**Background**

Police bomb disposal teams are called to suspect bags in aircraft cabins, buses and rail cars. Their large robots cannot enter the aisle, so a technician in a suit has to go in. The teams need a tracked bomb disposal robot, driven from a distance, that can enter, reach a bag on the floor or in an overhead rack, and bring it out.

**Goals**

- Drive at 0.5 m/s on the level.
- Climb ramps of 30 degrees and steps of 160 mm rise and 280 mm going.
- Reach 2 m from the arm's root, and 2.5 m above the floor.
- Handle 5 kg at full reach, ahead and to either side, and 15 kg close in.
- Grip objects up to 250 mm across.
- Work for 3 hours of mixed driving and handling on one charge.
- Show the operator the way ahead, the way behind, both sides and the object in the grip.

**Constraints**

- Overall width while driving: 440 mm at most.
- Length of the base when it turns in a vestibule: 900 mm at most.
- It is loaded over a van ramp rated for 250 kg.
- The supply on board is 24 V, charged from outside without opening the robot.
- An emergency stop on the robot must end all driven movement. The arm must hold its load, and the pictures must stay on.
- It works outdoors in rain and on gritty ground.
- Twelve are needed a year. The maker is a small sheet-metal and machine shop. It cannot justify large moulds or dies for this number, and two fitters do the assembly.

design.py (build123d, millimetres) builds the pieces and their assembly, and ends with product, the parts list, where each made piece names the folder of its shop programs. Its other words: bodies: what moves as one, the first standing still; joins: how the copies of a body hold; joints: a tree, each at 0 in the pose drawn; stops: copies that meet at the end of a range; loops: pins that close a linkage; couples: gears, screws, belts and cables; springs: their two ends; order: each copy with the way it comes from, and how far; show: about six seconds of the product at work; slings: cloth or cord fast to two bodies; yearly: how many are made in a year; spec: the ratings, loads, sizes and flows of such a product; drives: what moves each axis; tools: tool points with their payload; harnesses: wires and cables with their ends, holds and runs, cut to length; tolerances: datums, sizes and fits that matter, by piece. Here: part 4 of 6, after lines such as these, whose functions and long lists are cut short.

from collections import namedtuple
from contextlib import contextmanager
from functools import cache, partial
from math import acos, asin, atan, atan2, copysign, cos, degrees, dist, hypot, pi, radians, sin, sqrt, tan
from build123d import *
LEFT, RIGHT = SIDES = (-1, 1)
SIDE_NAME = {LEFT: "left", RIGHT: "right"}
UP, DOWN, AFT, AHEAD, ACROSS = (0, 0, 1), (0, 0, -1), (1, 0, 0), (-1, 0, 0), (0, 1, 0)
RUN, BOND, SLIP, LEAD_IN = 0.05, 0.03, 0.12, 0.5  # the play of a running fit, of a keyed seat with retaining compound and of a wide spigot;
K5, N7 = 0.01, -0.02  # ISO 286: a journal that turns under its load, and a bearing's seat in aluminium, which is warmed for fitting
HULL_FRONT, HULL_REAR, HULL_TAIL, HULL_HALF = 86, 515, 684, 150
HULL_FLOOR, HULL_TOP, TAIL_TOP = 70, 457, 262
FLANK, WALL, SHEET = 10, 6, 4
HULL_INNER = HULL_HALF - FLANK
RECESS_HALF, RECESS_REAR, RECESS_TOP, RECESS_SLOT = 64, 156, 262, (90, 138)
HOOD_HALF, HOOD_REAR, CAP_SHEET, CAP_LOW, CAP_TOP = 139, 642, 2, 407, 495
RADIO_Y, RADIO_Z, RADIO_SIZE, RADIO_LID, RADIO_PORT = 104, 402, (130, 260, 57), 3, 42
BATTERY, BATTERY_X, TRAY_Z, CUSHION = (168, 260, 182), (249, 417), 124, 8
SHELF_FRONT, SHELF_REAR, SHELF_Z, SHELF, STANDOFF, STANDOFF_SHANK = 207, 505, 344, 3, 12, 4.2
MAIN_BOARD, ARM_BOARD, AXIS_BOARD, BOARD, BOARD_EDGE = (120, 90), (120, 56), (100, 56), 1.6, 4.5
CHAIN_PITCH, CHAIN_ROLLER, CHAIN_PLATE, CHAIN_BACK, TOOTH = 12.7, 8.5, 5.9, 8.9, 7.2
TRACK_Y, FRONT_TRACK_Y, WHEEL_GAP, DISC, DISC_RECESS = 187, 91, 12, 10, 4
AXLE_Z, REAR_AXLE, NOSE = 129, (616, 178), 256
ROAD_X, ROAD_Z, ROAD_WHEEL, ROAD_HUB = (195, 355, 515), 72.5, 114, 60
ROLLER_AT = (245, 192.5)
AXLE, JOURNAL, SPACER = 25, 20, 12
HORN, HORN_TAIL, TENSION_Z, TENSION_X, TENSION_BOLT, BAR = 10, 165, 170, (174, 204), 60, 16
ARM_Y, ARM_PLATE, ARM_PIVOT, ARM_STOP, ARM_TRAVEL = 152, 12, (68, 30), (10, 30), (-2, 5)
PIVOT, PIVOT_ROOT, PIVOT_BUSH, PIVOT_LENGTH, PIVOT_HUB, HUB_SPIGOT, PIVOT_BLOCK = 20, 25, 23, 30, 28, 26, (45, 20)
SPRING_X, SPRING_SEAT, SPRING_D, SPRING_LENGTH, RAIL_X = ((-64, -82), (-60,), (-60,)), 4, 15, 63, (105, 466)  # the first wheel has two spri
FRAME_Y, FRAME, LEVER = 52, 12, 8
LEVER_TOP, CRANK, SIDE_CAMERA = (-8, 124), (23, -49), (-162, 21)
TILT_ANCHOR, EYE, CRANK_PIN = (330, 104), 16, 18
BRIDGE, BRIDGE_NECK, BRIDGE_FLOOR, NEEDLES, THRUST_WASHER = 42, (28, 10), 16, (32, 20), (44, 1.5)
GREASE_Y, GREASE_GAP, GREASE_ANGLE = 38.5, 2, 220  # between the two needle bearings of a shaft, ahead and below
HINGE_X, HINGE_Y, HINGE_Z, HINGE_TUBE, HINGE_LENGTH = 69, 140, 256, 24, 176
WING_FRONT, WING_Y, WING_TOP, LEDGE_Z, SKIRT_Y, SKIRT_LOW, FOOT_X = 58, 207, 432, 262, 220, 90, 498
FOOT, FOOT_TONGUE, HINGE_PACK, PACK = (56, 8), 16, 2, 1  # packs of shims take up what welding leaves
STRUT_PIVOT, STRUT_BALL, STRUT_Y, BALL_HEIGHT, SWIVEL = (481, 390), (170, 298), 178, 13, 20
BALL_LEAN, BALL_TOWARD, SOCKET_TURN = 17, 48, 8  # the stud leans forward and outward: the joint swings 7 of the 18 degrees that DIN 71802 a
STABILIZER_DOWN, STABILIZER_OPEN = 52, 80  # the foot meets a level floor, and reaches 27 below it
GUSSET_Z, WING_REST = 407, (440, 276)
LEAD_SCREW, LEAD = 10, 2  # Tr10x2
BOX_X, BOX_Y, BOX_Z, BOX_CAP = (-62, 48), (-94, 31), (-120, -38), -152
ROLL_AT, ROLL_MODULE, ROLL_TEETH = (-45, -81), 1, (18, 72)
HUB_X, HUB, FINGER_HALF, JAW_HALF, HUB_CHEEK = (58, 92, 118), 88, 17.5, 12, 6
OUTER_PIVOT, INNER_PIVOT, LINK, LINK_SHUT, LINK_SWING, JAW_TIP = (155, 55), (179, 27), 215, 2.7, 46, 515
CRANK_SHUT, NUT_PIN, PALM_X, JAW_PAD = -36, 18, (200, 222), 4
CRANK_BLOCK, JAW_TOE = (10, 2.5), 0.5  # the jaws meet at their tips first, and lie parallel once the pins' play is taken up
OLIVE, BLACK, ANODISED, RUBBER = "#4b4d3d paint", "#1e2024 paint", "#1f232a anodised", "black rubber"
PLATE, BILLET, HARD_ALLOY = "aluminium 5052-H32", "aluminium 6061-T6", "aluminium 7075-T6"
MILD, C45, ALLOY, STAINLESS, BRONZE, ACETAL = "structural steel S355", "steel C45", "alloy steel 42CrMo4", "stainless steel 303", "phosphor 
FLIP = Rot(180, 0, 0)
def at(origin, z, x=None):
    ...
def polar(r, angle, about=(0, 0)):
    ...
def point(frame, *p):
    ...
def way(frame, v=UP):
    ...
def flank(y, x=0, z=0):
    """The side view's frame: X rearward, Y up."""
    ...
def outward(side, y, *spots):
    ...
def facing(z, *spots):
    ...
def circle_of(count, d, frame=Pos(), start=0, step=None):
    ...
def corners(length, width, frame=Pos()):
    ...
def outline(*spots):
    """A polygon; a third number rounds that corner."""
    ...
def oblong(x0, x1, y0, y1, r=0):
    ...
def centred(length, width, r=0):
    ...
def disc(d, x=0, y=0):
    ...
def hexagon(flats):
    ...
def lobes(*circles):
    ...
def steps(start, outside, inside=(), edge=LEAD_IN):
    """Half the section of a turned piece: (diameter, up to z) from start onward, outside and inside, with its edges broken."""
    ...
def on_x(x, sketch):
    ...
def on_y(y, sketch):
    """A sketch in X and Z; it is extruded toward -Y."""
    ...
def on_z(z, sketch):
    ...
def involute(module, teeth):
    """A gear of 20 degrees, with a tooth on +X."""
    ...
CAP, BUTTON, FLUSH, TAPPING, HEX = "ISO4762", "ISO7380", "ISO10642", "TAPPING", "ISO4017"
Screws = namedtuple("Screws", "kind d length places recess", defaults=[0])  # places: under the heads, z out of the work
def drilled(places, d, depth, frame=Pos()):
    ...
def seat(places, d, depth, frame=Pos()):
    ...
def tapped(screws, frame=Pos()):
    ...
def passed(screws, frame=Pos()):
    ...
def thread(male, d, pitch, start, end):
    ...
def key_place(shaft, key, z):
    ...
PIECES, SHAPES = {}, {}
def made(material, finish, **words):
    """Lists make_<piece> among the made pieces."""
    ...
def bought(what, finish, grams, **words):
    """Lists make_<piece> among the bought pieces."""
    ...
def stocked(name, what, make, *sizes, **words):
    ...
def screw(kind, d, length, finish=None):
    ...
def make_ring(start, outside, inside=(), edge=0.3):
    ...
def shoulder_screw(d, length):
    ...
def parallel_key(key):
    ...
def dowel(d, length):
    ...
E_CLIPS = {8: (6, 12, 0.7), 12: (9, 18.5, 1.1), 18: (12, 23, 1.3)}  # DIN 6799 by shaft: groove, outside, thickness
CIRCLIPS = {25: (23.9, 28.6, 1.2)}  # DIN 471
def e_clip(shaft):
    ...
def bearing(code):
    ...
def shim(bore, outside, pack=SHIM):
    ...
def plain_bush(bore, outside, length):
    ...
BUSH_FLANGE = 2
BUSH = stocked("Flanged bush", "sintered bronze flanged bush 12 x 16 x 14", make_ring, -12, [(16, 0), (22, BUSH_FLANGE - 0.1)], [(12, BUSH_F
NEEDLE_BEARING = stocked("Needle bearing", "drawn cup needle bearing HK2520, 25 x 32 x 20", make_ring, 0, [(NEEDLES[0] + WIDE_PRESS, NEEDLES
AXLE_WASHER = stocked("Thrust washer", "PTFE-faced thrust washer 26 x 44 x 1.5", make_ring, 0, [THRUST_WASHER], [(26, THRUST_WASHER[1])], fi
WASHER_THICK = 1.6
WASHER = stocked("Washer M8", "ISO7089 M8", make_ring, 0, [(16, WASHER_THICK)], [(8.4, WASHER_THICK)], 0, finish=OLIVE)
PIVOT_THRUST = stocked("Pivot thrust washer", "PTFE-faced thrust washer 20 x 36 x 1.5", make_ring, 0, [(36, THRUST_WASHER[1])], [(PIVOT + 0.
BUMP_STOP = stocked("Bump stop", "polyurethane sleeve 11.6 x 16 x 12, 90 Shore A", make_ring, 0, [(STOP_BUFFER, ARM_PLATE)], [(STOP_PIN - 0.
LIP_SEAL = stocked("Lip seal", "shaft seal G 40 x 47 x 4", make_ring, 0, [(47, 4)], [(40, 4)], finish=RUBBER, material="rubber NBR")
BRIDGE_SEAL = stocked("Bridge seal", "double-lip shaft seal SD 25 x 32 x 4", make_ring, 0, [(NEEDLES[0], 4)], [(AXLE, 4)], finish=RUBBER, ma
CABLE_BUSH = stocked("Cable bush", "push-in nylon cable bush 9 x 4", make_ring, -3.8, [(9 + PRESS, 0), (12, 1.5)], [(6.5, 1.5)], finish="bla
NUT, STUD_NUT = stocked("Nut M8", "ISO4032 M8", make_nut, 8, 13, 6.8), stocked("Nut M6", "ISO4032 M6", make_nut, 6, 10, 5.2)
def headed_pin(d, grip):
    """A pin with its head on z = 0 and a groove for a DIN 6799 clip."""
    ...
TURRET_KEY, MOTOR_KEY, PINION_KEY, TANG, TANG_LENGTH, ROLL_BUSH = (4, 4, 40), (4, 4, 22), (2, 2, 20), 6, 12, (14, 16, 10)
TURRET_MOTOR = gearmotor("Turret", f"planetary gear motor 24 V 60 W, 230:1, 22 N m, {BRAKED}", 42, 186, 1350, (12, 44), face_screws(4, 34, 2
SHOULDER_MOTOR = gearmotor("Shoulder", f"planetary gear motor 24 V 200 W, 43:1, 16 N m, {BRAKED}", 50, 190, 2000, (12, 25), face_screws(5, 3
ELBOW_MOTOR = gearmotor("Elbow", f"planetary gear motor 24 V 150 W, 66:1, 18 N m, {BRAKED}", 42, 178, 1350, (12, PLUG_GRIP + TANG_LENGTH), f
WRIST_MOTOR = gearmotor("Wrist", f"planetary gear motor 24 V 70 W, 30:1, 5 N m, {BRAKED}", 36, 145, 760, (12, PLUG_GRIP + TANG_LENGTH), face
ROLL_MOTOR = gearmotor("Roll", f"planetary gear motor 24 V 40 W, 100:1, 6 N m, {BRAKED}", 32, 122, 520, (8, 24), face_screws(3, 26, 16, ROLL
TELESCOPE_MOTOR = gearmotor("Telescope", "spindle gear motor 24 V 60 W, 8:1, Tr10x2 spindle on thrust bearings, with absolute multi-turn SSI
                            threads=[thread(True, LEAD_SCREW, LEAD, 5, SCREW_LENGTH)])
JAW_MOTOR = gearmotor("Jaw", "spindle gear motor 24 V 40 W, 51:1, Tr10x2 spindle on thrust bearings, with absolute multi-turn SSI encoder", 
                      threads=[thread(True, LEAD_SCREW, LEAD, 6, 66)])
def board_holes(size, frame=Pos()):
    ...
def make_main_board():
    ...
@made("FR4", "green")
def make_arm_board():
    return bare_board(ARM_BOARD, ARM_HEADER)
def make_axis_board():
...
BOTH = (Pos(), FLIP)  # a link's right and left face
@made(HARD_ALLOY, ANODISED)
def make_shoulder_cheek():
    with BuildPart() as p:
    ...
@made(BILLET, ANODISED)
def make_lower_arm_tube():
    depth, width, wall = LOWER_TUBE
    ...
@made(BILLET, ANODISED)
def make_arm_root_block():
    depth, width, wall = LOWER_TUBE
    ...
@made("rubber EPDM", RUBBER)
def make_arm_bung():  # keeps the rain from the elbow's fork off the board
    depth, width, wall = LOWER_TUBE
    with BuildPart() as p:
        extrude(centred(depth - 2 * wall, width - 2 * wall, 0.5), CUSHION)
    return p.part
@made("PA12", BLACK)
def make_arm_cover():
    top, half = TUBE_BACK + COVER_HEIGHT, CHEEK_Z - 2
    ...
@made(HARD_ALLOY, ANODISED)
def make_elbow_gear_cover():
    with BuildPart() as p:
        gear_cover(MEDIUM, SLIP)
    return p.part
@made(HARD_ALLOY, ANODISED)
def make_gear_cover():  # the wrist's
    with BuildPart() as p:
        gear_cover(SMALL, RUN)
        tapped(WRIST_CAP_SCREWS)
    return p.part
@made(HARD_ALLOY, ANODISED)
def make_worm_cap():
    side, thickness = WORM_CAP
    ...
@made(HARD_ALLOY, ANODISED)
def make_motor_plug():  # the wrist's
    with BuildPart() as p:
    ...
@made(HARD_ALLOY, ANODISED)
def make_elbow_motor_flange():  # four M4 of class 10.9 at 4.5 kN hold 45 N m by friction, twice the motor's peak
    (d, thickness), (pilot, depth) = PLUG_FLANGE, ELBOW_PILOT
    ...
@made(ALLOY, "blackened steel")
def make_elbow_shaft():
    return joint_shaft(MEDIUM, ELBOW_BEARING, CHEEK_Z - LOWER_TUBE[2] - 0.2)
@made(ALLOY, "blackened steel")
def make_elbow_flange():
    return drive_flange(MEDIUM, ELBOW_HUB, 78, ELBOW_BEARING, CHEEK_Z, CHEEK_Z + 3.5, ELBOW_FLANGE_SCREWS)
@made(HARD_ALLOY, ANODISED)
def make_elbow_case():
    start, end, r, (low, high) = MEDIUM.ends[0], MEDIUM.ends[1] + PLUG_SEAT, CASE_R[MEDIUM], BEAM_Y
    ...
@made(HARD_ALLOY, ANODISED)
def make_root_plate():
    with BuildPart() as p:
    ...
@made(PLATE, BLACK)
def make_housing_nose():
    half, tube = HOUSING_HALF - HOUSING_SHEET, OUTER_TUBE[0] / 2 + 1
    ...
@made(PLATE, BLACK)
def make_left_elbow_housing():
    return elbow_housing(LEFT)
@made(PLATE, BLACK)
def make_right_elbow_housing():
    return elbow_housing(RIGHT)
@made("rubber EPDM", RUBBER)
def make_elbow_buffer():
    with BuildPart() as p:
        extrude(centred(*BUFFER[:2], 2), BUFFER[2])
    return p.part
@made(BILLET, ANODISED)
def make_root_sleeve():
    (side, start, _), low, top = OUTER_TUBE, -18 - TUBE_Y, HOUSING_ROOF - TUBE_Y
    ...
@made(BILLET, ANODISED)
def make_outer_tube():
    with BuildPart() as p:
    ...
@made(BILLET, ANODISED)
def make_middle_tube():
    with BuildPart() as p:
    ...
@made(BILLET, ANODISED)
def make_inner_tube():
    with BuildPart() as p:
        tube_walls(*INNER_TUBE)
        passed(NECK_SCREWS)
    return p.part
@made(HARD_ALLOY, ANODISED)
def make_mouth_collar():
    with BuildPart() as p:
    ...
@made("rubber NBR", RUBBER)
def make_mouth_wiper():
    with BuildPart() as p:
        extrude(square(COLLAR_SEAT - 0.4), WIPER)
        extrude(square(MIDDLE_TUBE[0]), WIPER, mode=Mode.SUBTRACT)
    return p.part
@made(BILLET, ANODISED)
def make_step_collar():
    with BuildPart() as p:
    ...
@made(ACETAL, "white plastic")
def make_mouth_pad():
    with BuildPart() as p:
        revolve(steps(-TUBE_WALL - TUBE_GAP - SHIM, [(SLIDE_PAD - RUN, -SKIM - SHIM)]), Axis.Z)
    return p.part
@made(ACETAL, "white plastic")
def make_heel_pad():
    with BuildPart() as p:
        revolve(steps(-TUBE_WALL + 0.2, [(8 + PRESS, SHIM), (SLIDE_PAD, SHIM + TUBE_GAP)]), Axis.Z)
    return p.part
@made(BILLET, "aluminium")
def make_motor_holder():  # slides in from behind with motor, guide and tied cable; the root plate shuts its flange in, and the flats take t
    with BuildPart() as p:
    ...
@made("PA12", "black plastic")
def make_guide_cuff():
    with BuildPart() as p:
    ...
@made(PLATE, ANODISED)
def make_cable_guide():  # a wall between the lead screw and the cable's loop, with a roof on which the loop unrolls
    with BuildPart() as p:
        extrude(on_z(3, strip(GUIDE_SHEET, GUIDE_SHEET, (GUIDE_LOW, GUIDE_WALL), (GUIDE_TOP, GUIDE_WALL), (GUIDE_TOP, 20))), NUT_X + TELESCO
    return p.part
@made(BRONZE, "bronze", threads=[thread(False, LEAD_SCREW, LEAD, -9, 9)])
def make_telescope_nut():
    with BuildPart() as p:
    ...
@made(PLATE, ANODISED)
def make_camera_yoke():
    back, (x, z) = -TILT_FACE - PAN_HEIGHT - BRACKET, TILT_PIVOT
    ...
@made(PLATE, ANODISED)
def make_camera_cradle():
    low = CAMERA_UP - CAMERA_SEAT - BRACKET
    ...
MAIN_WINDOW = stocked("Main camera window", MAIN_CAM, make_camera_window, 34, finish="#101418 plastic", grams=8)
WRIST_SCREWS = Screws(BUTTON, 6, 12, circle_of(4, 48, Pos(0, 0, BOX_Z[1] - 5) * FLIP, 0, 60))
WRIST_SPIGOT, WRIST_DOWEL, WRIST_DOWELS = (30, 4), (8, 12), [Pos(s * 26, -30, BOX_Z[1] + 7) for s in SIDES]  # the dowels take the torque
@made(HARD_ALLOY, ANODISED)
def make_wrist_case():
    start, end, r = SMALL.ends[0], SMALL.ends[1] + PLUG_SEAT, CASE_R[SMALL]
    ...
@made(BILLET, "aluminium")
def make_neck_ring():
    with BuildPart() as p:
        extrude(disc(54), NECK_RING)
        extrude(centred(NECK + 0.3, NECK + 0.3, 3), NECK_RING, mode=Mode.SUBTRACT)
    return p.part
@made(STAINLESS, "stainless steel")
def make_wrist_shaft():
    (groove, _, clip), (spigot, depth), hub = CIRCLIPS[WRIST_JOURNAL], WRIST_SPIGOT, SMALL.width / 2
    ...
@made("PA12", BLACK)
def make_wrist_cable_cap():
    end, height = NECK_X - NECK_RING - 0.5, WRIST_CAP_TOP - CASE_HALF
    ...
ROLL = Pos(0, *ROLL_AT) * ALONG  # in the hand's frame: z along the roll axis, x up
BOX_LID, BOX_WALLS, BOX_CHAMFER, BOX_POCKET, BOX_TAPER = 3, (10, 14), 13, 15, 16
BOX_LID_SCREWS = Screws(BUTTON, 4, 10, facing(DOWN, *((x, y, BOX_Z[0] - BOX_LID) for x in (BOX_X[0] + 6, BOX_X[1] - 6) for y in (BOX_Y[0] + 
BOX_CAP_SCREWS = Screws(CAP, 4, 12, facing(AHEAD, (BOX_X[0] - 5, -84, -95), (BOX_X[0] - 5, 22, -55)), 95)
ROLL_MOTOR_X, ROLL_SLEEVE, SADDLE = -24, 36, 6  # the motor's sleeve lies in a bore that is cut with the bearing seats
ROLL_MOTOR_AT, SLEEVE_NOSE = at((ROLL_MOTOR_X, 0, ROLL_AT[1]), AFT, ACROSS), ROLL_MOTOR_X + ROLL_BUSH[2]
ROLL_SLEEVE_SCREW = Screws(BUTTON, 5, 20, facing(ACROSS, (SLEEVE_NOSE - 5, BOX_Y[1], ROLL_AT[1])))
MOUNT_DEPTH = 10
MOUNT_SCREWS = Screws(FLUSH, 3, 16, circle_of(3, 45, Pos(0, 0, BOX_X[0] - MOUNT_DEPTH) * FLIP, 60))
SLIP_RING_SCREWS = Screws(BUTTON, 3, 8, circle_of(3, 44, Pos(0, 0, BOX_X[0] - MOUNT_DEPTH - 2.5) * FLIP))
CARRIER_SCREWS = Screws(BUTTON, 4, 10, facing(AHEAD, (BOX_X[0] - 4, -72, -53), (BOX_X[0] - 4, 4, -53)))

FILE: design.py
HAND_BOARD_AT = at((-118, -36, -48), DOWN, ACROSS)
HAND_BOARD_SCREWS = Screws(TAPPING, 2.9, 8, board_holes(AXIS_BOARD, HAND_BOARD_AT))
BOX_PORT = (-3, -108)


def box_section(inset=0, taper=0):
    (low, high), near, far, cut = BOX_Y, BOX_Z[0] + taper, BOX_Z[1], BOX_CHAMFER - 0.6 * inset
    return outline((low + inset, near + inset, 3), (high - inset - cut, near + inset), (high - inset, near + inset + cut, 8), (high - inset, far - inset, 10 - inset), (low + inset, far - inset, 6 - inset))


@made(BILLET, ANODISED)
def make_drive_box():
    rear, front = BOX_X
    with BuildPart() as p:
        extrude(on_x(rear, box_section()), front - rear)
        start, end, low, r = rear + BOX_WALLS[0], front - BOX_WALLS[1], BOX_Y[0] + 4, 8.5
        pocket = outline((start, low, r), (end, low, r), (end, BOX_POCKET, r), (SLEEVE_NOSE - 2, BOX_POCKET, r), (SLEEVE_NOSE - 2, SADDLE), (start, SADDLE, r))
        extrude(on_z(BOX_Z[0], pocket), BOX_Z[1] - BOX_Z[0] - 5, mode=Mode.SUBTRACT)
        seat(Pos(0, 0, BOX_Z[1]), WRIST_SPIGOT[0], 5)
        drilled(WRIST_DOWELS, *WRIST_DOWEL)
        drilled(ROLL * Pos(0, 0, front), 60, BOX_WALLS[1])
        seat(ROLL * Pos(0, 0, front), 65 + N7, 7)
        drilled(ROLL * Pos(0, 0, rear) * FLIP, 34, BOX_WALLS[0])
        seat(ROLL * Pos(0, 0, rear) * FLIP, 37 + N7, 7)
        drilled(at((rear, 0, ROLL_AT[1]), AHEAD), ROLL_SLEEVE, SLEEVE_NOSE - rear)
        drilled(at((rear, *BOX_PORT), AHEAD), 15, 14)
        passed(WRIST_SCREWS)
        passed(ROLL_SLEEVE_SCREW)
        for screws in (BOX_LID_SCREWS, BOX_CAP_SCREWS, CARRIER_SCREWS, moved(MOUNT_SCREWS, ROLL)):
            tapped(screws)
    return p.part


@made(PLATE, ANODISED)
def make_drive_box_lid():
    with BuildPart() as p:
        extrude(oblong(*BOX_X, BOX_Y[0] + 3, BOX_Y[1] - BOX_CHAMFER, 5), -BOX_LID)
        passed(BOX_LID_SCREWS, Pos(0, 0, BOX_Z[0]))
    return p.part


@made("PA12", BLACK)
def make_drive_box_cap():
    with BuildPart() as p:
        loft([on_x(BOX_CAP, box_section(0, BOX_TAPER)), on_x(BOX_X[0], box_section())], ruled=True)
        extrude(oblong(BOX_CAP, 0, BOX_Y[0] - 0.5, BOX_Y[1] + 0.5, 12), BOX_Z[0] - 1, mode=Mode.INTERSECT)
        loft([on_x(BOX_CAP + 5, box_section(2.5, BOX_TAPER)), on_x(BOX_X[0], box_section(2.5))], ruled=True, mode=Mode.SUBTRACT)
        extrude(on_x(BOX_X[0], box_section(-1) - box_section(1.2)), -4, mode=Mode.SUBTRACT)  # the groove for the seam's sealant
        extrude([place * on_z(-5, disc(12)) for place in BOX_CAP_SCREWS.places], BOX_X[0] - BOX_CAP - 4)
        passed(BOX_CAP_SCREWS)
    return p.part


@made("PA12", "black plastic")
def make_board_carrier():
    rear = BOX_X[0]
    with BuildPart() as p:
        extrude(on_y(14, outline((rear, -41), (-146, -41), (-146, -44), (rear - 4, -44, 2), (rear - 4, -59), (rear, -59))), 100)
        drilled(ROLL * Pos(0, 0, rear), 56, 5)
        extrude([place * on_z(-BOARD, disc(7)) for place in HAND_BOARD_SCREWS.places], -5)
        passed(CARRIER_SCREWS)
        tapped(HAND_BOARD_SCREWS)
    return p.part


@made(BILLET, "aluminium")
def make_roll_motor_sleeve():
    _, bush, nose = ROLL_BUSH
    with BuildPart() as p:
        revolve(steps(BOX_X[0] - ROLL_MOTOR_X, [(ROLL_SLEEVE - RUN, nose)], [(ROLL_MOTOR.d + RUN, 0), (bush, nose)]), Axis.Z)
        passed(ROLL_MOTOR.screws)
        drilled(ROLL_SLEEVE_SCREW.places, ROLL_SLEEVE_SCREW.d, BOX_Y[1], ROLL_MOTOR_AT)
    return p.part


ROLL_GEAR_X, ROLL_GEAR, ROLL_SEAT = SLEEVE_NOSE + 1, 12, 27
ROLL_PINION = ROLL_GEAR + 1  # its width


@made(ALLOY, "steel")
def make_roll_pinion():  # its hub runs in the sleeve's bush
    return spur_gear(ROLL_MODULE, ROLL_TEETH[0], ROLL_PINION, 8, PINION_KEY, (ROLL_BUSH[0] - RUN, ROLL_BUSH[2], 0))


@made(ALLOY, "steel")
def make_roll_gear():
    with BuildPart() as p:
        extrude(involute(ROLL_MODULE, ROLL_TEETH[1]), ROLL_GEAR)
        extrude(hexagon(ROLL_SEAT), ROLL_GEAR, mode=Mode.SUBTRACT)
    return p.part


@made(STAINLESS, "stainless steel")
def make_roll_spacer():
    length = ROLL_GEAR_X - BOX_X[0] - 7
    with BuildPart() as p:
        revolve(steps(0, [(28.6, length - 3), (34, length)], [(25.1, length)], 0.3), Axis.Z)
    return p.part


HUB_SCREWS = Screws(CAP, 5, 30, circle_of(4, 68, Pos(0, 0, HUB_X[0] + 23), 45), 12)
JAW_MOTOR_AT = Pos(0, 0, HUB_X[2] - 8)
GRIP_FACE = FINGER_HALF + HUB_CHEEK
HUB_CHEEK_SCREWS = Screws(BUTTON, 6, 16, [Pos(105, s * 29, GRIP_FACE) for s in SIDES])
PALM_SCREWS = Screws(BUTTON, 4, 12, corners(11, 16, Pos(sum(PALM_X) / 2, 0, GRIP_FACE)))
GRIP_CAMERA_SCREWS = Screws(BUTTON, 4, 8, [Pos(146, s * 23, GRIP_FACE + 3) for s in SIDES])
HUB_PORT, HUB_POCKET, ROTOR = 34, 32, 16.8
POCKET_SCREWS = [Screws(BUTTON, 4, 6, facing((s, 0, 0), (s * HUB_POCKET, 0, HUB_X[1] - 12))) for s in SIDES]  # these take attachments


@made(HARD_ALLOY, ANODISED)
def make_roll_spindle():
    (rear, front), (groove, _, clip) = BOX_X, CIRCLIPS[25]
    with BuildPart() as p:
        revolve(steps(rear - 4, [(25 + K5, rear - clip - 0.1), (groove, rear), (25 + K5, ROLL_GEAR_X + ROLL_GEAR), (46, front - 7), (50 + K5, front), (54, front + 2), (HUB, HUB_X[0]), (46 - RUN, HUB_X[0] + 2)],
                      [(0, ROLL_GEAR_X + ROLL_GEAR + 5), (41, HUB_X[0] + 2)]), Axis.Z)
        extrude(on_z(ROLL_GEAR_X + 0.5, hexagon(ROLL_SEAT - RUN)), ROLL_GEAR)
        seat(Pos(0, 0, rear - 4) * FLIP, ROTOR + 0.2, front - rear)
        tapped(HUB_SCREWS)
    return p.part


@made(BILLET, "aluminium")
def make_slip_ring_mount():
    with BuildPart() as p:
        revolve(steps(BOX_X[0] - MOUNT_DEPTH, [(53.5, BOX_X[0])], [(34, BOX_X[0])]), Axis.Z)
        passed(MOUNT_SCREWS)
        tapped(SLIP_RING_SCREWS)
    return p.part


SLIP_RING = "capsule slip ring, 12 ways, 2 A, with a DF11 socket in its rotor"
SLIP_RING_X = (BOX_X[0] - MOUNT_DEPTH - 22, BOX_X[0] + 2)


@bought(SLIP_RING, "black plastic", 30)
def make_slip_ring():
    face = BOX_X[0] - MOUNT_DEPTH
    with BuildPart() as p:
        revolve(steps(SLIP_RING_X[0], [(22, face - 2.5), (52, face)], [(0, face - 10), (ROTOR + 0.1, face)]), Axis.Z)
        passed(SLIP_RING_SCREWS)
    return p.part


@bought(SLIP_RING, "black plastic", 8)
def make_slip_ring_rotor():
    with BuildPart() as p:
        revolve(steps(BOX_X[0] - MOUNT_DEPTH - 10, [(ROTOR, SLIP_RING_X[1])]), Axis.Z)
    return p.part


@made(BILLET, ANODISED)
def make_gripper_hub():
    back, step, front = HUB_X
    with BuildPart() as p:
        revolve(steps(back, [(HUB, front)], [(46, back + 3), (41, front - 8), (14, front)], 1), Axis.Z)
        extrude([on_z(step, oblong(-HUB, HUB, s * FINGER_HALF, s * HUB)) for s in SIDES], front, mode=Mode.SUBTRACT)
        extrude([Rot(0, 0, a) * on_x(HUB_POCKET, oblong(-15, 15, back + 6, step - 5, 4.5)) for a in (0, 180)], 20, mode=Mode.SUBTRACT)
        drilled(Pos(0, -HUB_PORT, step), 8, step - back)
        extrude(on_z(back, lobes((0, -HUB_PORT, 5), (0, -14, 5))), 14, mode=Mode.SUBTRACT)
        passed(HUB_SCREWS)
        passed(moved(JAW_MOTOR.screws, JAW_MOTOR_AT))
        tapped(moved(HUB_CHEEK_SCREWS, *BOTH), ALONG)
        for screws in POCKET_SCREWS:
            tapped(screws)
    return p.part


@made(HARD_ALLOY, ANODISED)
def make_gripper_cheek():
    (x, y), here = OUTER_PIVOT, Pos(0, 0, FINGER_HALF)
    with BuildPart() as p:
        extrude(lobes((HUB_X[1] + 7, -34, 6), (x, -y, 11), (PALM_X[1] - 6, -12, 7), (PALM_X[1] - 6, 12, 7), (x, y, 11), (HUB_X[1] + 7, 34, 6)), HUB_CHEEK)
        drilled([Pos(px, s * py, HUB_CHEEK) for px, py in (OUTER_PIVOT, INNER_PIVOT) for s in SIDES], 8, HUB_CHEEK)
        passed(HUB_CHEEK_SCREWS, here)
        passed(PALM_SCREWS, here)
        tapped(GRIP_CAMERA_SCREWS, here)
    return p.part


@made(BILLET, ANODISED)
def make_palm_block():
    with BuildPart() as p:
        extrude(centred(PALM_X[1] - PALM_X[0], 28, 3), FINGER_HALF, both=True)
        tapped(moved(PALM_SCREWS, *BOTH), Pos(sum(PALM_X) / 2, 0))
    return p.part


CRANK_DROP = OUTER_PIVOT[1] - NUT_PIN
CRANK_REACH = CRANK_DROP / cos(radians(CRANK_SHUT))
JAW_NUT_X = OUTER_PIVOT[0] + CRANK_DROP * tan(radians(CRANK_SHUT))
JAW_NUT_TRAVEL = int(OUTER_PIVOT[0] + CRANK_DROP * tan(radians(CRANK_SHUT + LINK_SWING)) - JAW_NUT_X)
LINK_HALF, FORK_GAP = FINGER_HALF - 0.1, JAW_HALF + 0.1


@made(BRONZE, "bronze", threads=[thread(False, LEAD_SCREW, LEAD, -8, 8)])
def make_jaw_nut():
    with BuildPart() as p:
        extrude(centred(2 * NUT_PIN + 12, 2 * JAW_HALF, 1), 8, both=True)
        drilled(Pos(0, 0, 8), LEAD_SCREW, 16)
        drilled(facing(ACROSS, *((s * NUT_PIN, JAW_HALF, 0) for s in SIDES)), 6, 2 * JAW_HALF)
    return p.part


def link_features(hollow_side):
    """The fork for the jaw, the channel, and both pivots."""
    extrude(on_y(20, oblong(LINK - 26, LINK + 20, -FORK_GAP, FORK_GAP, 5.5)), 40, mode=Mode.SUBTRACT)
    extrude(on_y(-3.5 * hollow_side, oblong(18, LINK - 32, -FORK_GAP, FORK_GAP, 5.5)), -20 * hollow_side, mode=Mode.SUBTRACT)
    drilled([Pos(x, 0, LINK_HALF) for x in (0, LINK)], 8, 2 * LINK_HALF)


@made(BRONZE, "bronze")
def make_crank_block():  # turns on the nut's dowel and slides in the link
    side, corner = CRANK_BLOCK
    with BuildPart() as p:
        extrude(on_z(FORK_GAP, centred(side, side, corner)), LINK_HALF - FORK_GAP)
        drilled(Pos(0, 0, LINK_HALF), 6 + RUN, LINK_HALF)
    return p.part

@made(HARD_ALLOY, ANODISED)
def make_outer_link():
    crank, reach, (block, corner) = Rot(0, 0, CRANK_SHUT - 90 - LINK_SHUT), round(CRANK_REACH + 0.7, 1), CRANK_BLOCK
    with BuildPart() as p:
        tip = [(*point(crank, x, y)[:2], 8) for x, y in ((CRANK_DROP, -18), (reach + 8, -5.4), (reach + 8, 10))]
        extrude(outline((LINK + 8, -8, 7.9), (LINK + 8, 8, 7.9), (-7, 8, 14), *tip, (7, -8, 9)), LINK_HALF, both=True)
        extrude(on_y(-10, oblong(-60, 20, -FORK_GAP, FORK_GAP)), 50, mode=Mode.SUBTRACT)
        extrude(crank * oblong(CRANK_DROP - 0.7 - block / 2, reach + block / 2, -block / 2 - RUN, block / 2 + RUN, corner + 0.2), LINK_HALF, both=True, mode=Mode.SUBTRACT)
        link_features(1)
    return p.part


@made(HARD_ALLOY, ANODISED)
def make_inner_link():
    with BuildPart() as p:
        extrude(lobes((0, 0, 8), (LINK, 0, 8)), LINK_HALF, both=True)
        link_features(1)
    return p.part


JAW_AT = polar(LINK, LINK_SHUT, OUTER_PIVOT)  # the jaw's origin is its outer pin
JAW_PIN = (INNER_PIVOT[0] - OUTER_PIVOT[0], INNER_PIVOT[1] - OUTER_PIVOT[1])
JAW_FACE, JAW_ROOT, JAW_END = round(JAW_PAD - JAW_AT[1] + 0.05, 1), 26, round(JAW_TIP - JAW_AT[0])
JAW_PAD_AT = Pos(JAW_END, JAW_FACE) * Rot(0, 0, -JAW_TOE) * at((0, 0, 0), (0, -1, 0), AFT)
PROBE_AT = at((JAW_END, JAW_FACE + 7, 0), AFT, ACROSS)
PROBE_SCREWS = Screws(BUTTON, 4, 8, facing(ACROSS, *((JAW_END - back, JAW_FACE + 16.5, 0) for back in (7, 18))))
TOOL_SCREW = Screws(BUTTON, 5, 8, facing(DOWN, (58, -47, -JAW_HALF)))  # takes attachments
PROBE, PROBE_LEGS, PROBE_BEND, PROBE_DEPTH = 3, (28, 104), (27, 8), 24


@made(HARD_ALLOY, ANODISED)
def make_jaw():
    with BuildPart() as p:
        extrude(outline((JAW_ROOT, JAW_FACE + (JAW_END - JAW_ROOT) * tan(radians(JAW_TOE))), (JAW_END, JAW_FACE), (JAW_END, JAW_FACE + 16, 2), (JAW_END - 52, JAW_FACE + 16, 12), (-1, 13, 7), (-12, 0, 7), (JAW_PIN[0] - 8, JAW_PIN[1] - 4, 8)), JAW_HALF, both=True)
        drilled([Pos(0, 0, JAW_HALF), Pos(*JAW_PIN, JAW_HALF)], 8, 2 * JAW_HALF)
        drilled(PROBE_AT, PROBE + 0.1, PROBE_DEPTH)
        drilled(PROBE_SCREWS.places, 4, 13)
        tapped(TOOL_SCREW)
    return p.part


@made("rubber NBR", "#55524a rubber")
def make_jaw_pad():
    with BuildPart() as p:
        extrude(oblong(JAW_ROOT - JAW_END, 0, -JAW_HALF, JAW_HALF, 1), JAW_PAD)
    return p.part


@made("stainless steel 304", "#3a3436 paint")
def make_probe():
    (first, last), (angle, radius) = PROBE_LEGS, PROBE_BEND
    with BuildPart() as p:
        with BuildLine(Plane.XZ):
            Line((0, 0), (0, first))
            bend = CenterArc((-radius, first), radius, 0, angle)
            Line(bend @ 1, bend @ 1 + (bend % 1) * last)
        sweep(disc(PROBE))
    return p.part


@made(STAINLESS, "stainless steel")
def make_hub_pin():
    return headed_pin(8, 2 * GRIP_FACE)


@made(STAINLESS, "stainless steel")
def make_jaw_pin():
    return headed_pin(8, 2 * LINK_HALF)


GRIP_CAM, GRIP_CAMERA_X, GRIP_CAMERA_Z = "sealed camera 12 V 2 W with lamp ring, 36 x 52, on a foot", (124, 176), GRIP_FACE + 20
GRIP_WINDOW = stocked("Gripper camera window", GRIP_CAM, make_camera_window, 28, finish="#101418 plastic", grams=5)
GRIP_GLAND_AT, GRIP_GLAND_LENGTH = at((GRIP_CAMERA_X[0], 0, GRIP_CAMERA_Z - 5), AHEAD), 14
GRIP_GLAND = stocked("Gripper camera gland", GRIP_CAM, make_ring, 0, [(12, 10), (9, GRIP_GLAND_LENGTH)], (), 1, finish="nickel", grams=6)


@bought(GRIP_CAM, "#34373d paint", 85)
def make_gripper_camera():
    start, end = GRIP_CAMERA_X
    with BuildPart() as p:
        extrude(on_x(start, disc(36, 0, GRIP_CAMERA_Z)), end - start)
        fillet(p.edges().filter_by(GeomType.CIRCLE), 2)
        drilled(at((end, 0, GRIP_CAMERA_Z), AFT), 28, 5)
        extrude(on_z(GRIP_FACE, oblong(138, 154, -29, 29, 4)), 3)
        extrude(on_z(GRIP_FACE, oblong(138, 154, -8, 8)), 6)
        passed(GRIP_CAMERA_SCREWS)
    return p.part


# ---------------------------------------------------------------- fitting: each copy's place, body, joins and step, in the order of assembly
#
# Screws in metal go in with threadlocker; lids, covers, cameras and the hood are bedded in sealant; gears are packed with grease. None of these is listed
# Gears on motors and shafts are keyed, and their "glue" is retaining compound that lets go when warmed; a key's "press" is its P9 seat
# The batteries are charged in place. To renew them, the trunk's two plugs are pulled under the hatch and the turret motor's at the front wall;
# the deck is then hoisted off in a sling round the folded arm, and the shelf is taken out.

PLACES, BODIES, STEPS = {}, {"hull": []}, [[]]
JOINS, JOINTS, STOPS, LOOPS, COUPLES, SPRINGS, DRIVES, HOLDS = [], [], [], [], [], [], [], {}


def copies(piece, places, body, **joins):
    name = piece if isinstance(piece, str) else next(n for n, make in SHAPES.items() if make is piece)
    names = []
    for place in places if isinstance(places, list) else [places]:
        PLACES.setdefault(name, []).append(place)
        names.append(f"{name}-{len(PLACES[name])}")
        BODIES.setdefault(body, []).append(names[-1])
        JOINS.extend([names[-1], other, kind] for kind, others in joins.items() if others for other in ([others] if isinstance(others, str) else others))
    return names


def step(names, come, travel):
    """come: the way the copies come from; a list of moves from their place outward; or how they are fitted in place."""
    words = {"in_place": come} if isinstance(come, str) else {"path": come} if isinstance(come, list) else {"from": come, "travel": travel}
    STEPS[-1].append({"put": names, **(words if STEPS[-1] else {})})


def put(piece, places, body="hull", come=None, travel=60, **joins):
    """One step; the copies come along their own z unless another way is given."""
    names = copies(piece, places, body, **joins)
    step(names, come or way(places[0] if isinstance(places, list) else places), travel)
    return names if isinstance(places, list) else names[0]


def put_unit(parts, come, travel=60):
    names = [name for part in parts for name in copies(*part)]
    step(names, come, travel)
    return names


@contextmanager
def group(name, come, travel=80):
    STEPS.append([])
    yield
    built = STEPS.pop()
    STEPS[-1].append({"group": name, "steps": built})
    step([f"@{name}"], come, travel)


def back(frame):
    return way(frame, DOWN)


def fasten(screws, frame=Pos(), body="hull", finish=None):
    return put(screw(*screws[:3], finish), [frame * p for p in screws.places], body, travel=screws.length + screws.recess + 2)


def put_bearing(code, place, inner, outer, shaft=None, housing=None, travel=60, come=None):
    """A bearing, pushed home against its own z unless another way is given."""
    rings = put_unit(zip(bearing(code), (place, place), (inner, outer)), come or way(place), travel)
    JOINS.extend([ring, other, "press"] for ring, other in zip(rings, (shaft, housing)) if other)
    return rings[0]


def put_key(shaft, key, z, frame, body, owner, come=None):
    return put(parallel_key(key), frame * key_place(shaft, key, z), body, come, 10, press=owner)


def put_pin(piece, d, grip, place, body, turn=0, shims=None):
    """A headed pin, and its clip."""
    pin = put(piece, place, body, travel=grip + 8)
    if shims:
        put(shims, place * Pos(0, 0, -grip), body, back(place), 8)
    groove = place * Pos(0, 0, -grip - 0.12 - E_CLIPS[d][2]) * Rot(0, 0, turn)
    put(e_clip(d), groove, body, way(groove, AHEAD), 16, snap=pin)
    return pin


def put_motor(motor, place, body, turning, phase=0, travel=60, finish=None):
    parts = put_unit([(motor.case, place, body), (motor.shaft, place * Rot(0, 0, phase), turning)], back(place), travel)
    fasten(motor.screws, place, body, finish)
    return parts


def put_camera(piece, window, place, grip, body="hull"):
    put_unit([(piece, place, body), (window, place * Pos(0, 0, CAMERA_LENGTH - 6), body)], way(place), 20)
    fasten(camera_screws(grip), place, body)


def put_clamp(hold, piece, height, place, body="hull"):
    HOLDS[hold] = {"by": put(piece, place, body, travel=10), "at": point(place, 0, 0, height), "along": way(place, AFT)}
    fasten(CLAMP_SCREW, place, body, BLACK)


def put_gland(hold, piece, place, body="hull"):
    HOLDS[hold] = {"by": put(piece, place, body, travel=10), "at": point(place, 0, 0, 7), "along": way(place)}


def put_tie(hold, place, on, body="hull", bundle=4, come=None):
    """The mount is stuck on that copy, or else screwed down."""
    mount = put(make_tie_mount if on else make_screwed_tie_mount, place, body, come, 5, glue=on)
    if not on:
        fasten(TIE_SCREW, place, body)
    HOLDS[hold] = {"tie": mount, **({"after": mount} if body != "hull" else {}), "at": point(place, 0, 0, TIE_BRIDGE + bundle / 2), "along": way(place, AFT)}

def joint(name, on, frame, span=None, kind="hinge", **words):
    """The body of that name turns about the frame's z, or slides along it."""
    JOINTS.append({"name": name, "type": kind, "on": on, "moves": name, "at": point(frame), "axis": way(frame), **({"range": span} if span else {}), **words})


def across(x, y, z):
    return at((x, y, z), ACROSS, AFT)


def couple(follows, drive, between, **words):
    COUPLES.append({"follows": follows, "drive": drive, "between": between, **words})


def drive(name, by, rated, peak, speed, brake=True):  # telescope, jaws, front tracks and stabilizers have a self-locking screw for their brake
    DRIVES.append({"joint": name, "by": by, "rated": rated, "peak": peak, "speed": speed, "brake": brake})


def weld_hull():
    floor = put(make_hull_floor, Pos())
    recess = put(make_nose_recess, Pos(), weld=floor)
    front = put(make_front_wall, Pos(), come=AHEAD, weld=[floor, recess])
    bulkhead = put(make_bulkhead, Pos(), weld=floor)
    put(make_recess_roof, Pos(0, 0, RECESS_TOP), travel=200, weld=[recess, front])
    put(make_tilt_lug, [flank(s * (ANCHOR_GRIP - FLANK) / 2, *TILT_ANCHOR) for s in SIDES], come=UP, weld=floor)
    for s in SIDES:
        turn = FLIP if s == RIGHT else Pos()
        plate = put(make_hull_side, HULL_SIDE[s], come=(0, s, 0), weld=[floor, front, bulkhead])
        put(make_pivot_block, BLOCK_AT[s], travel=400, weld=[plate, floor])
        put(make_lower_hinge_lug, HINGE_AT[s] * Pos(0, 0, -BUSH_FLANGE - FLANK / 2) * turn, come=AHEAD, weld=front)
        put(make_upper_hinge_lug, HINGE_AT[s] * Pos(0, 0, HINGE_HEAD + FLANK / 2) * turn, come=AHEAD, weld=front)
        put(make_strut_lug, [Pos(STRUT_PIVOT[0] + SWIVEL, s * STRUT_Y, STRUT_PIVOT[1] - FORK_LOW + z) * Rot(0, 0, 90 + 90 * s) for z in (0, FORK_ROOM + FLANK)], come=(0, s, 0), weld=plate)
        put(make_tension_block, at((TENSION_X[0], s * (HULL_HALF + BAR / 2), TENSION_Z), AFT, UP), come=(0, s, 0), weld=plate)


def fit_bilge():
    for k, (s, x) in enumerate(((s, x) for s in SIDES for x in ROAD_X), 1):
        put(make_pivot_stud, outward(s, HULL_HALF, arm_spot(x, ARM_PIVOT))[0], come=(0, -s, 0), travel=80, press=[f"Pivot block-{k}", f"Hull side-{1 + (s == RIGHT)}"])
    put(make_drain_valve, DRAIN_AT, travel=12)
    put_gland("recess", make_small_gland, RECESS_PORT)
    put_tie("floor", Pos(186, 104, HULL_FLOOR + WALL), "Hull floor-1")
    actuator = put_unit([(make_tilt_actuator, TILT_AT, "tilt actuator"), (make_tilt_rod, TILT_AT, "tilt rod")], [(0, 0, 44), (160, 0, 0), (0, 0, 340)])
    put_pin(make_anchor_pin, 12, ANCHOR_GRIP, across(TILT_ANCHOR[0], ANCHOR_GRIP / 2, TILT_ANCHOR[1]), "hull", 90)
    put(make_actuator_gaiter, Pos(), "tilt actuator", "threaded", glue=[actuator[0], "Nose recess-1"])  # pulled over the rod's eye, and glued to the tube and round the slot
    drive("front tracks", actuator, 250, 320, 5)  # from -30 to 70 degrees; nearer upright the lever is shorter, and lifts only the tracks
    tray = put(make_battery_tray, Pos(0, 0, TRAY_Z), travel=340)
    fasten(TRAY_SCREWS)
    put(make_battery_cushion, Pos(0, 0, TRAY_Z + WALL), travel=340, glue=tray)


def fit_wheel(name, place, carrier):
    """A road or nose wheel, whose bearing slides on its axle and is clamped by the end screw; z points outward."""
    with group(name, way(place)):
        wheel = put(make_road_wheel, place, name)
        tyre = put(make_wheel_tyre, place, name, back(place), press=wheel)
        put(make_wheel_flange, place * FLIP, name, press=wheel)
        put_bearing("3204", place * Pos(0, 0, WHEEL_BEARING[0]), carrier, name, housing=wheel)
    put(make_end_washer, place * Pos(0, 0, WHEEL_BEARING[1]), carrier)
    fasten(END_SCREW, place * Pos(0, 0, WHEEL_BEARING[1]), carrier)
    joint(name, carrier, flank(point(place)[1], *point(place)[::2]))
    return tyre


def cap_wheel(name, place):
    put(make_hub_cap, place, name)
    fasten(HUB_CAP_SCREWS, place, name, OLIVE)


def fit_chain_wheel(toothed, side_disc, axle, y, body, shaft, screws=None):
    """The discs are screwed to the sprocket, or share its key."""
    here = axle * Pos(0, 0, y)
    if not screws:
        put_key(AXLE, DRIVE_KEY, y, axle, body, shaft)
    put(side_disc, here * FLIP, body, way(axle), 160)
    if screws:
        put_key(AXLE, AXLE_KEY, y, axle, body, shaft)
    wheel = put(toothed, here, body, travel=160)
    put(side_disc, here, body, travel=160)
    if screws:
        fasten(screws, here, body, OLIVE)
    return wheel


CHAIN_WHEELS = {}


def fit_running_gear(s):
    side, out = SIDE_NAME[s], (0, s, 0)
    track = f"{side} track"
    axle = at((REAR_AXLE[0], 0, REAR_AXLE[1]), out, (cos(radians(REAR_PHASE)), 0, sin(radians(REAR_PHASE))))
    motor = put_unit([(make_traction_gearmotor, DRIVE_AT[s], "hull"), (make_traction_shaft, axle, track)], [(0, -s * 70, 0), (0, 0, 340)])
    fasten(drive_screws(s), finish=OLIVE)
    joint(track, "hull", flank(s * TRACK_Y, *REAR_AXLE))
    drive(track, motor, 36, 68, 600)  # 635 N a side at 2.1 km/h; a slope of 30 degrees asks 550

    plate, rail = f"Hull side-{1 + (s == RIGHT)}", put(make_spring_rail, RAIL_AT[s], come=out)
    fasten(rail_screws(s), finish=BLACK)
    for k, x in enumerate(ROAD_X, 1):
        body, y = f"{side} suspension {k}", s * (ARM_Y + ARM_PLATE / 2)
        feet = [Pos(x + ahead, y, ROAD_Z + SPRING_SEAT) for ahead in SPRING_X[k - 1]]
        pivot, stop = outward(s, HULL_HALF, arm_spot(x, ARM_PIVOT), arm_spot(x, ARM_STOP))
        hub, = outward(s, TRACK_Y, (x, ROAD_Z))
        put(PIVOT_THRUST, pivot)
        pin = put(BUMP_STOP, stop * Pos(0, 0, ARM_Y - HULL_HALF), press=put(make_stop_stud, stop, press=plate))
        with group(body, out):
            arm = put(make_front_suspension_arm if k == 1 else make_suspension_arm, flank(y, x, ROAD_Z), body)
            put(make_stub_axle, hub, body, weld=arm)
            put(plain_bush(PIVOT, PIVOT_BUSH, PIVOT_LENGTH), pivot * Pos(0, 0, PIVOT_START), body, press=put(make_pivot_hub, pivot, body, weld=arm))
            put(dowel(*SPRING_PIN[:2]), [foot * Pos(0, 0, -SPRING_PIN[2]) for foot in feet], body, press=arm)
            springs = put(make_front_suspension_spring if k == 1 else make_suspension_spring, feet, body)
        put(make_pivot_washer, pivot * Pos(0, 0, PIVOT_END))
        fasten(PIVOT_SCREW, pivot * Pos(0, 0, PIVOT_END))
        put(dowel(*SPRING_PIN[:2]), [foot * Pos(0, 0, SPRING_LENGTH + SPRING_PIN[2] - SPRING_PIN[1]) for foot in feet], press=rail)
        joint(body, "hull", across(point(pivot)[0], y, point(pivot)[2]), ARM_TRAVEL)
        STOPS.extend({"joint": body, "at": end, "between": [arm, pin]} for end in ARM_TRAVEL)
        SPRINGS.extend({"copy": spring, "from": [body, point(foot)], "to": ["hull", point(foot, 0, 0, SPRING_LENGTH)]} for spring, foot in zip(springs, feet))
        CHAIN_WHEELS[f"{side} road wheel {k}"] = fit_wheel(f"{side} road wheel {k}", hub, body)
        cap_wheel(f"{side} road wheel {k}", hub)
    CHAIN_WHEELS[track] = fit_chain_wheel(make_rear_sprocket, make_rear_wheel_disc, axle, TRACK_Y, track, motor[1])
    put(make_end_washer, axle * Pos(0, 0, AXLE_END), track)
    fasten(END_SCREW, axle * Pos(0, 0, AXLE_END), track, OLIVE)


def fit_front_axle(s):
    side, out = SIDE_NAME[s], (0, s, 0)
    body, (fixed,) = f"{side} front axle", outward(s, 0, (0, AXLE_Z))
    axle = at((0, 0, AXLE_Z), out, (cos(radians(FRONT_PHASE)), 0, sin(radians(FRONT_PHASE))))
    first, end = AXLE_SPAN
    with group(body, out, 170):
        housing = put(make_axle_housing, fixed)
        put(make_axle_horn, flank(s * (HULL_HALF + HORN / 2), 0, AXLE_Z), come=out)
        fasten(AXLE_SCREWS, fixed, finish=OLIVE)
        rings = [put_bearing("3005", fixed * Pos(0, 0, first + AXLE_BEARING) * FLIP, body, "hull", housing=housing)]
        put(make_bearing_spacer, axle, body)
        rings.append(put_bearing("3005", fixed * Pos(0, 0, end - AXLE_BEARING), body, "hull", housing=housing))
        with group(f"{side} front shaft", (0, -s, 0), 120):
            shaft = put(make_front_shaft, axle, body, press=rings)
            CHAIN_WHEELS[f"{side} front track"] = fit_chain_wheel(make_front_sprocket, make_front_wheel_disc, axle, FRONT_TRACK_Y, body, shaft, DISC_SCREWS)
            put(make_axle_spacer, axle * Pos(0, 0, first - SPACER), body, travel=120)
            put(AXLE_WASHER, axle * Pos(0, 0, FRAME_Y + FRAME), "front tracks", (0, -s, 0))
        put(make_axle_spacer, axle * Pos(0, 0, end), body)
        CHAIN_WHEELS[body] = fit_chain_wheel(make_front_sprocket, make_front_wheel_disc, axle, TRACK_Y, body, shaft, DISC_SCREWS)
        put(make_end_washer, axle * Pos(0, 0, AXLE_END), body)
        fasten(END_SCREW, axle * Pos(0, 0, AXLE_END), body)
    put(WASHER, [place * Pos(0, 0, -WASHER_THICK) for place in horn_screws(s).places], travel=10)
    fasten(horn_screws(s), finish=OLIVE)
    bolt = at((HORN_TAIL + TENSION_BOLT, s * (HULL_HALF + BAR / 2), TENSION_Z), AFT, UP)
    with group(f"{side} tension bolt", [(48, 0, 0), (0, s * 80, 0)]):
        put(screw(HEX, 8, TENSION_BOLT), bolt)
        put(NUT, bolt * Pos(0, 0, TENSION_X[1] - HORN_TAIL - TENSION_BOLT), come=AHEAD)
    roller, = outward(s, HULL_HALF, ROLLER_AT)
    put(make_return_roller, roller, f"{side} return roller")
    put(shoulder_screw(12, ROLLER_LENGTH), roller, travel=80)
    joint(f"{side} return roller", "hull", roller)
    joint(body, "hull", flank(s * TRACK_Y, 0, AXLE_Z))


def fit_chain(name, piece, pins, place, carrier):
    """A joining link closes the chain, and the shoes are riveted as it is wound past."""
    links, runs = put(piece, place, carrier, "wound"), {}
    for pad in sorted(pad_places(pins), key=lambda pad: -pad.position.X):
        runs.setdefault(tuple(round(c, 3) for c in way(pad, ACROSS)), []).append(place * pad)
    for k, spots in enumerate(runs.values(), 1):
        behind = carrier != "hull" and point(spots[0])[0] > CHAIN_PITCH  # between the hull's flanks
        away = way(spots[0], (copysign(150, -way(spots[0], AFT)[0]), 0, 0)) if behind else (0, copysign(60, point(place)[1]), 0)
        with group(f"{name} pads {k}", [way(spots[0], (0, 7, 0)), away]):
            shoes, pads = put(make_track_shoe, spots, carrier, stake=links), put(make_track_pad, spots, carrier, way(spots[0], ACROSS), 10)
            JOINS.extend([pad, shoe, "overmould"] for pad, shoe in zip(pads, shoes))
    return links


def fit_front_tracks():
    body = "front tracks"
    with group(body, AHEAD, 200):
        bridge = put(make_axle_bridge, flank(0, 0, AXLE_Z), body)
        for s in SIDES:
            for piece, y in ((NEEDLE_BEARING, -GREASE_GAP / 2 - NEEDLES[1]), (NEEDLE_BEARING, GREASE_GAP / 2), (BRIDGE_SEAL, GREASE_GAP / 2 + NEEDLES[1])):
                put(piece, outward(s, GREASE_Y + y, (0, AXLE_Z))[0], body, press=bridge)
            with group(f"{SIDE_NAME[s]} front frame", (0, s, 0)):
                put(make_front_frame, FRAME_AT[s], body, press=bridge)
                put(make_lever_plate, LEVER_AT[s], body, (0, -s, 0))
                fasten(lever_screws(s), body=body, finish=OLIVE)
                put_camera(make_side_camera, SIDE_WINDOW, SIDE_CAMERA_AT[s], FRAME, body)
                if s == RIGHT:
                    put_clamp("frame", make_frame_clamp, CLAMP_HEIGHT, FRAME_CLAMP_AT, body)
            if s == LEFT:
                put(make_nose_axle, NOSE_AT, body, ACROSS)
        put(make_grease_nipple, [flank(0, 0, AXLE_Z) * place for place in GREASE_AT], body, travel=12)
        put(make_cross_bar, flank(0, *on_frame(LEVER_TOP)), body, UP)
        for s in SIDES:
            fasten(bar_screws(s), body=body)
        fasten(NOSE_SCREWS, body=body)
    crank, = outward(LEFT, FRAME_Y, on_frame(CRANK))
    put(make_crank_spacer, [outward(s, 0, on_frame(CRANK))[0] for s in SIDES], body, DOWN)
    put_pin(make_crank_pin, CRANK_PIN, 2 * FRAME_Y, crank, body, 90)
    for s in SIDES:
        fit_front_axle(s)  # both horns are set alike, and the main chains are shortened and changed as a pair
    joint(body, "hull", across(0, 0, AXLE_Z), (-30, 90))
    joint("tilt actuator", "hull", across(*point(TILT_AT)), (-2, 6))
    joint("tilt rod", "tilt actuator", TILT_AT, (-23, 72), "slide")
    LOOPS.append({"between": ["tilt rod", body], "at": point(TILT_AT, 0, 0, TILT_LENGTH), "axis": ACROSS})

    hubs = {s: outward(s, FRONT_TRACK_Y, (-NOSE, AXLE_Z))[0] for s in SIDES}
    for s in SIDES:
        side = SIDE_NAME[s]
        put(make_nose_spacer, outward(s, FRAME_Y + FRAME, (-NOSE, AXLE_Z))[0], body)
        nose = fit_wheel(f"{side} nose wheel", hubs[s], body)
        chains = {}
        for name, piece, pins, place, carrier in (("front", make_front_chain, FRONT_PINS, flank(s * FRONT_TRACK_Y, 0, AXLE_Z), body), ("main", make_main_chain, MAIN_PINS, flank(s * TRACK_Y), "hull")):
            chains[name] = fit_chain(f"{side} {name} chain", piece, pins, place, carrier)
        for wheel in (f"{side} front axle", *(f"{side} road wheel {k + 1}" for k in range(len(ROAD_X)))):
            couple(wheel, f"{side} track", [CHAIN_WHEELS[wheel], CHAIN_WHEELS[f"{side} track"]], belt=chains["main"])
        couple(f"{side} nose wheel", f"{side} front axle", [nose, CHAIN_WHEELS[f"{side} front track"]], belt=chains["front"])
    for s in SIDES:  # once the front tracks are tensioned, and the end screws clamp the axle in its slots
        cap_wheel(f"{SIDE_NAME[s]} nose wheel", hubs[s])


def fit_stabilizer(s):
    side, hinge = SIDE_NAME[s], HINGE_AT[s]
    body, fork, case, rod = f"{side} stabilizer", f"{side} cardan fork", f"{side} stabilizer actuator", f"{side} stabilizer rod"
    ball, pivot = BALL_AT[s], Pos(STRUT_PIVOT[0], s * STRUT_Y, STRUT_PIVOT[1])
    swivel = pivot * Pos(SWIVEL, 0)
    put(shim(8, 22, PACK), REST_AT[s])
    rest = put(make_wing_rest, REST_AT[s])
    fasten(REST_SCREW, REST_AT[s], finish=BLACK)
    with group(body, way(hinge, (0, s, 0)), 120):
        wing = put(make_left_wing if s == LEFT else make_right_wing, Pos(), body)
        tube = put(make_hinge_tube, hinge, body, (0, -s, 0), weld=wing)
        rib = put(make_wing_rib, Pos(STRUT_BALL[0], s * STRUT_Y, LEDGE_Z + WALL / 2) * (FLIP if s == RIGHT else Pos()), body, AFT, 200, weld=[wing, tube])
        put(make_ball_post, ball * Pos(0, 0, -BALL_HEIGHT), body, UP, weld=rib)
        put(make_wing_gusset, Pos(0, 0, GUSSET_Z) * (FLIP if s == RIGHT else Pos()), body, AFT, 200, weld=[wing, tube])
        put(make_left_skirt if s == LEFT else make_right_skirt, Pos(), body, DOWN, weld=wing)
        put(make_left_stabilizer_foot if s == LEFT else make_right_stabilizer_foot, FOOT_AT[s], body, DOWN)
        fasten(foot_screws(s), body=body, finish=OLIVE)
        put(BUSH, hinge * FLIP, body, press=tube)
        put(BUSH, hinge * Pos(0, 0, HINGE_LENGTH), body, press=tube)
    put(shim(12, 18, HINGE_PACK), hinge * Pos(0, 0, HINGE_HEAD - HINGE_PACK), come=way(hinge, AHEAD))
    put_pin(make_hinge_pin, 12, HINGE_GRIP, hinge * Pos(0, 0, HINGE_HEAD + FLANK), "hull", shims=shim(12, 18, PACK))
    with group(case, [way(ball, (0, 0, 20)), (0, 0, 76), (30, 0, 22), (44, 0, 0), (0, 0, 122)]):
        *actuator, _ = put_unit([(make_stabilizer_actuator, STRUT_AT[s], case), (make_stabilizer_rod, STRUT_AT[s], rod), (make_stabilizer_actuator_tube, STRUT_AT[s], case)], UP)
        put_unit([(make_ball_socket, STRUT_AT[s] * Pos(0, 0, STRUT_LENGTH) * Rot(0, 0, s * SOCKET_TURN), rod), (make_ball_stud, ball, body)], way(STRUT_AT[s]), 30)
    put(make_cardan_fork, pivot, fork, AFT)
    put(shim(8, 14, PACK), swivel * Pos(0, 0, FORK_HIGH), come=AFT)
    put_pin(make_swivel_pin, 8, FORK_ROOM + 2 * FLANK, swivel * Pos(0, 0, FORK_ROOM + FLANK - FORK_LOW), "hull", 180)
    put_pin(make_cardan_pin, 8, 2 * FORK_HALF, outward(s, STRUT_Y + FORK_HALF, STRUT_PIVOT)[0], fork, 180)
    put_gland(f"{side} flank", make_small_gland, outward(s, HULL_HALF, STRUT_PORT)[0])
    joint(body, "hull", hinge * (FLIP if s == LEFT else Pos()), (0, STABILIZER_OPEN))
    STOPS.append({"joint": body, "at": 0, "between": [wing, rest]})
    joint(fork, "hull", swivel * (FLIP if s == LEFT else Pos()), (-13, 1))
    joint(case, fork, across(*point(pivot)), (-3, 3))
    joint(rod, case, STRUT_AT[s], (0, 130), "slide")
    LOOPS.append({"between": [rod, body], "at": point(ball), "axis": UP, "type": "ball"})
    drive(body, actuator, 70, 80, 8)  # where the foot meets the floor; folded, the lever is a third as long

def fit_electrics():
    put_camera(make_driving_camera, DRIVE_WINDOW, FRONT_CAMERA_AT, WALL)
    put(CABLE_BUSH, FRONT_CAMERA_AT * Pos(0, 0, -WALL) * FLIP, travel=10, press="Front wall-1")
    put(make_panel_socket, SOCKET_AT[:2], travel=24)
    put(make_charging_socket, INLET_AT, travel=24)
    put(make_breather, BREATHER_AT, come=AFT, travel=12)
    fasten(BREATHER_SCREWS, finish=OLIVE)
    put(make_motor_socket, MOTOR_PORT, travel=24)
    for hold, x, z in (("tilt low", 146, 188), ("tilt high", 146, 330), ("cameras low", 124, 150), ("cameras middle", 124, 240), ("cameras high", 124, 330)):
        put_tie(hold, at((x, HULL_INNER, z), (0, -1, 0), UP), "Hull side-2")
    put_tie("roof", at((122, -36, RECESS_TOP + WALL), UP, ACROSS), "Recess roof-1")
    put_tie("front wall", at((HULL_FRONT + WALL, 0, 340), AFT, ACROSS), "Front wall-1", bundle=3)
    for x, turn in zip(BATTERY_X, (0, 180)):
        put(make_battery, Pos(x, 0, TRAY_Z + WALL) * Rot(0, 0, turn), travel=340)
    put(make_battery_strap, Pos(), come=[(0, 0, 220)])
    for screws in STRAP_SCREWS:
        fasten(screws)
    with group("electronics shelf", UP, 180):
        shelf = put(make_electronics_shelf, Pos())
        post = stocked(f"Standoff M3x{STANDOFF}", f"STANDOFF M3x{STANDOFF}", make_ring, 0, [(STANDOFF_SHANK, STANDOFF)], [(3, STANDOFF)], 0)
        put(post, [p * Pos(0, 0, -BOARD - STANDOFF) for p in HULL_BOARD_HOLES], come=DOWN, press=shelf)
        put(make_main_board, MAIN_BOARD_AT)
        put(make_axis_board, [HULL_BOARD_AT[s] for s in SIDES])
        fasten(Screws(BUTTON, 3, 6, HULL_BOARD_HOLES))
        for piece, place in zip((make_traction_controller, make_contactor, make_fuse_block, make_fuse_holder), SHELF_UNITS):
            put(piece, place)
            fasten(UNIT_SCREWS, place)
        for hold, y in (("edge left", -104), ("edge middle", -62), ("edge inner", 38), ("edge right", 56)):
            put_tie(hold, Pos(SHELF_FRONT + 7, y, SHELF_TOP), shelf)
        studs = [Pos(*spot, CONTACTOR_HEIGHT + STUD_SEAT) for spot in TWO_STUDS.values()]
        put(make_busbar, [CONTACTOR_AT * place for place in studs])
        put(STUD_NUT, [FUSE_BLOCK_AT * place * Pos(0, 0, BUSBAR) for place in studs])
    for s in SIDES:
        put(shim(5, 10, PACK), [p * Pos(0, 0, -SHELF - PACK) for p in shelf_screws(s).places], come=UP, travel=80)
        fasten(shelf_screws(s))
    with group("motor hood", UP, 220):
        hood = put(make_motor_hood, Pos(), weld=put(make_tail_plate, Pos(0, 0, TAIL_TOP)))
        for screws in BONDING_SCREWS:
            fasten(screws)
        put(make_isolator, ISOLATOR_AT)
        put(panel_nut(36, 1.5), ISOLATOR_AT * Pos(0, 0, -SHEET) * FLIP, travel=130)
        put_camera(make_driving_camera, DRIVE_WINDOW, REAR_CAMERA_AT, SHEET)
        put(CABLE_BUSH, REAR_CAMERA_AT * Pos(0, 0, -SHEET) * FLIP, travel=10, press=hood)
    fasten(TAIL_SCREWS, finish=OLIVE)
    for hold, y in (("window left", -22), ("window", 0), ("window right", 22)):
        put_tie(hold, at((HULL_REAR - WALL / 2, y, WINDOW_TOP), DOWN, AFT), "Bulkhead-1", bundle=3, come=[(0, 0, -8), (-24, 0, 0), (0, 0, 80)])
    with group("hood cap", UP, 100):  # welded tight; hull and batteries breathe downward, under its rear corners
        cap = put(make_hood_cap, Pos())
        for s in SIDES:
            put(make_hood_cap_end, CAP_END_AT[s], come=(0, s, 0), weld=cap)
        put_gland("hood", make_small_gland, HOOD_GLAND_AT)
        put(panel_nut(12, 1.5), HOOD_GLAND_AT * Pos(0, 0, -CAP_SHEET) * FLIP, travel=10)
    for s, housing, module, whip in ((LEFT, make_video_radio_housing, make_video_transmitter, make_video_aerial), (RIGHT, make_control_radio_housing, make_radio_modem, make_control_aerial)):
        fasten(cap_screws(s), finish=OLIVE)
        put(housing, RADIO_AT[s])
        fasten(RADIO_SCREWS, RADIO_AT[s])
        if s == LEFT:
            put_gland("radio", make_small_gland, RADIO_GLAND_AT)
            put(panel_nut(12, 1.5), RADIO_GLAND_AT * Pos(0, 0, -SHEET) * FLIP, travel=10)
        put(module, RADIO_AT[s] * MODULE_AT)
        fasten(MODULE_SCREWS, RADIO_AT[s] * MODULE_AT)
        put(whip, RADIO_AT[s] * AERIAL_AT[s])
        put(make_radio_lid, RADIO_AT[s] * Pos(0, 0, RADIO_SIZE[2]))
        fasten(LID_SCREWS, RADIO_AT[s], finish=BLACK)


def screw_in(piece, gear, place, body):
    """A worm is screwed in along its wheel, from the cap's end."""
    worm = put(piece, place, body, back(place), gear.ends[1] - gear.ends[0] + 40)
    STEPS[-1][-1].update(lead=pi * gear.module, at=point(place))
    return worm
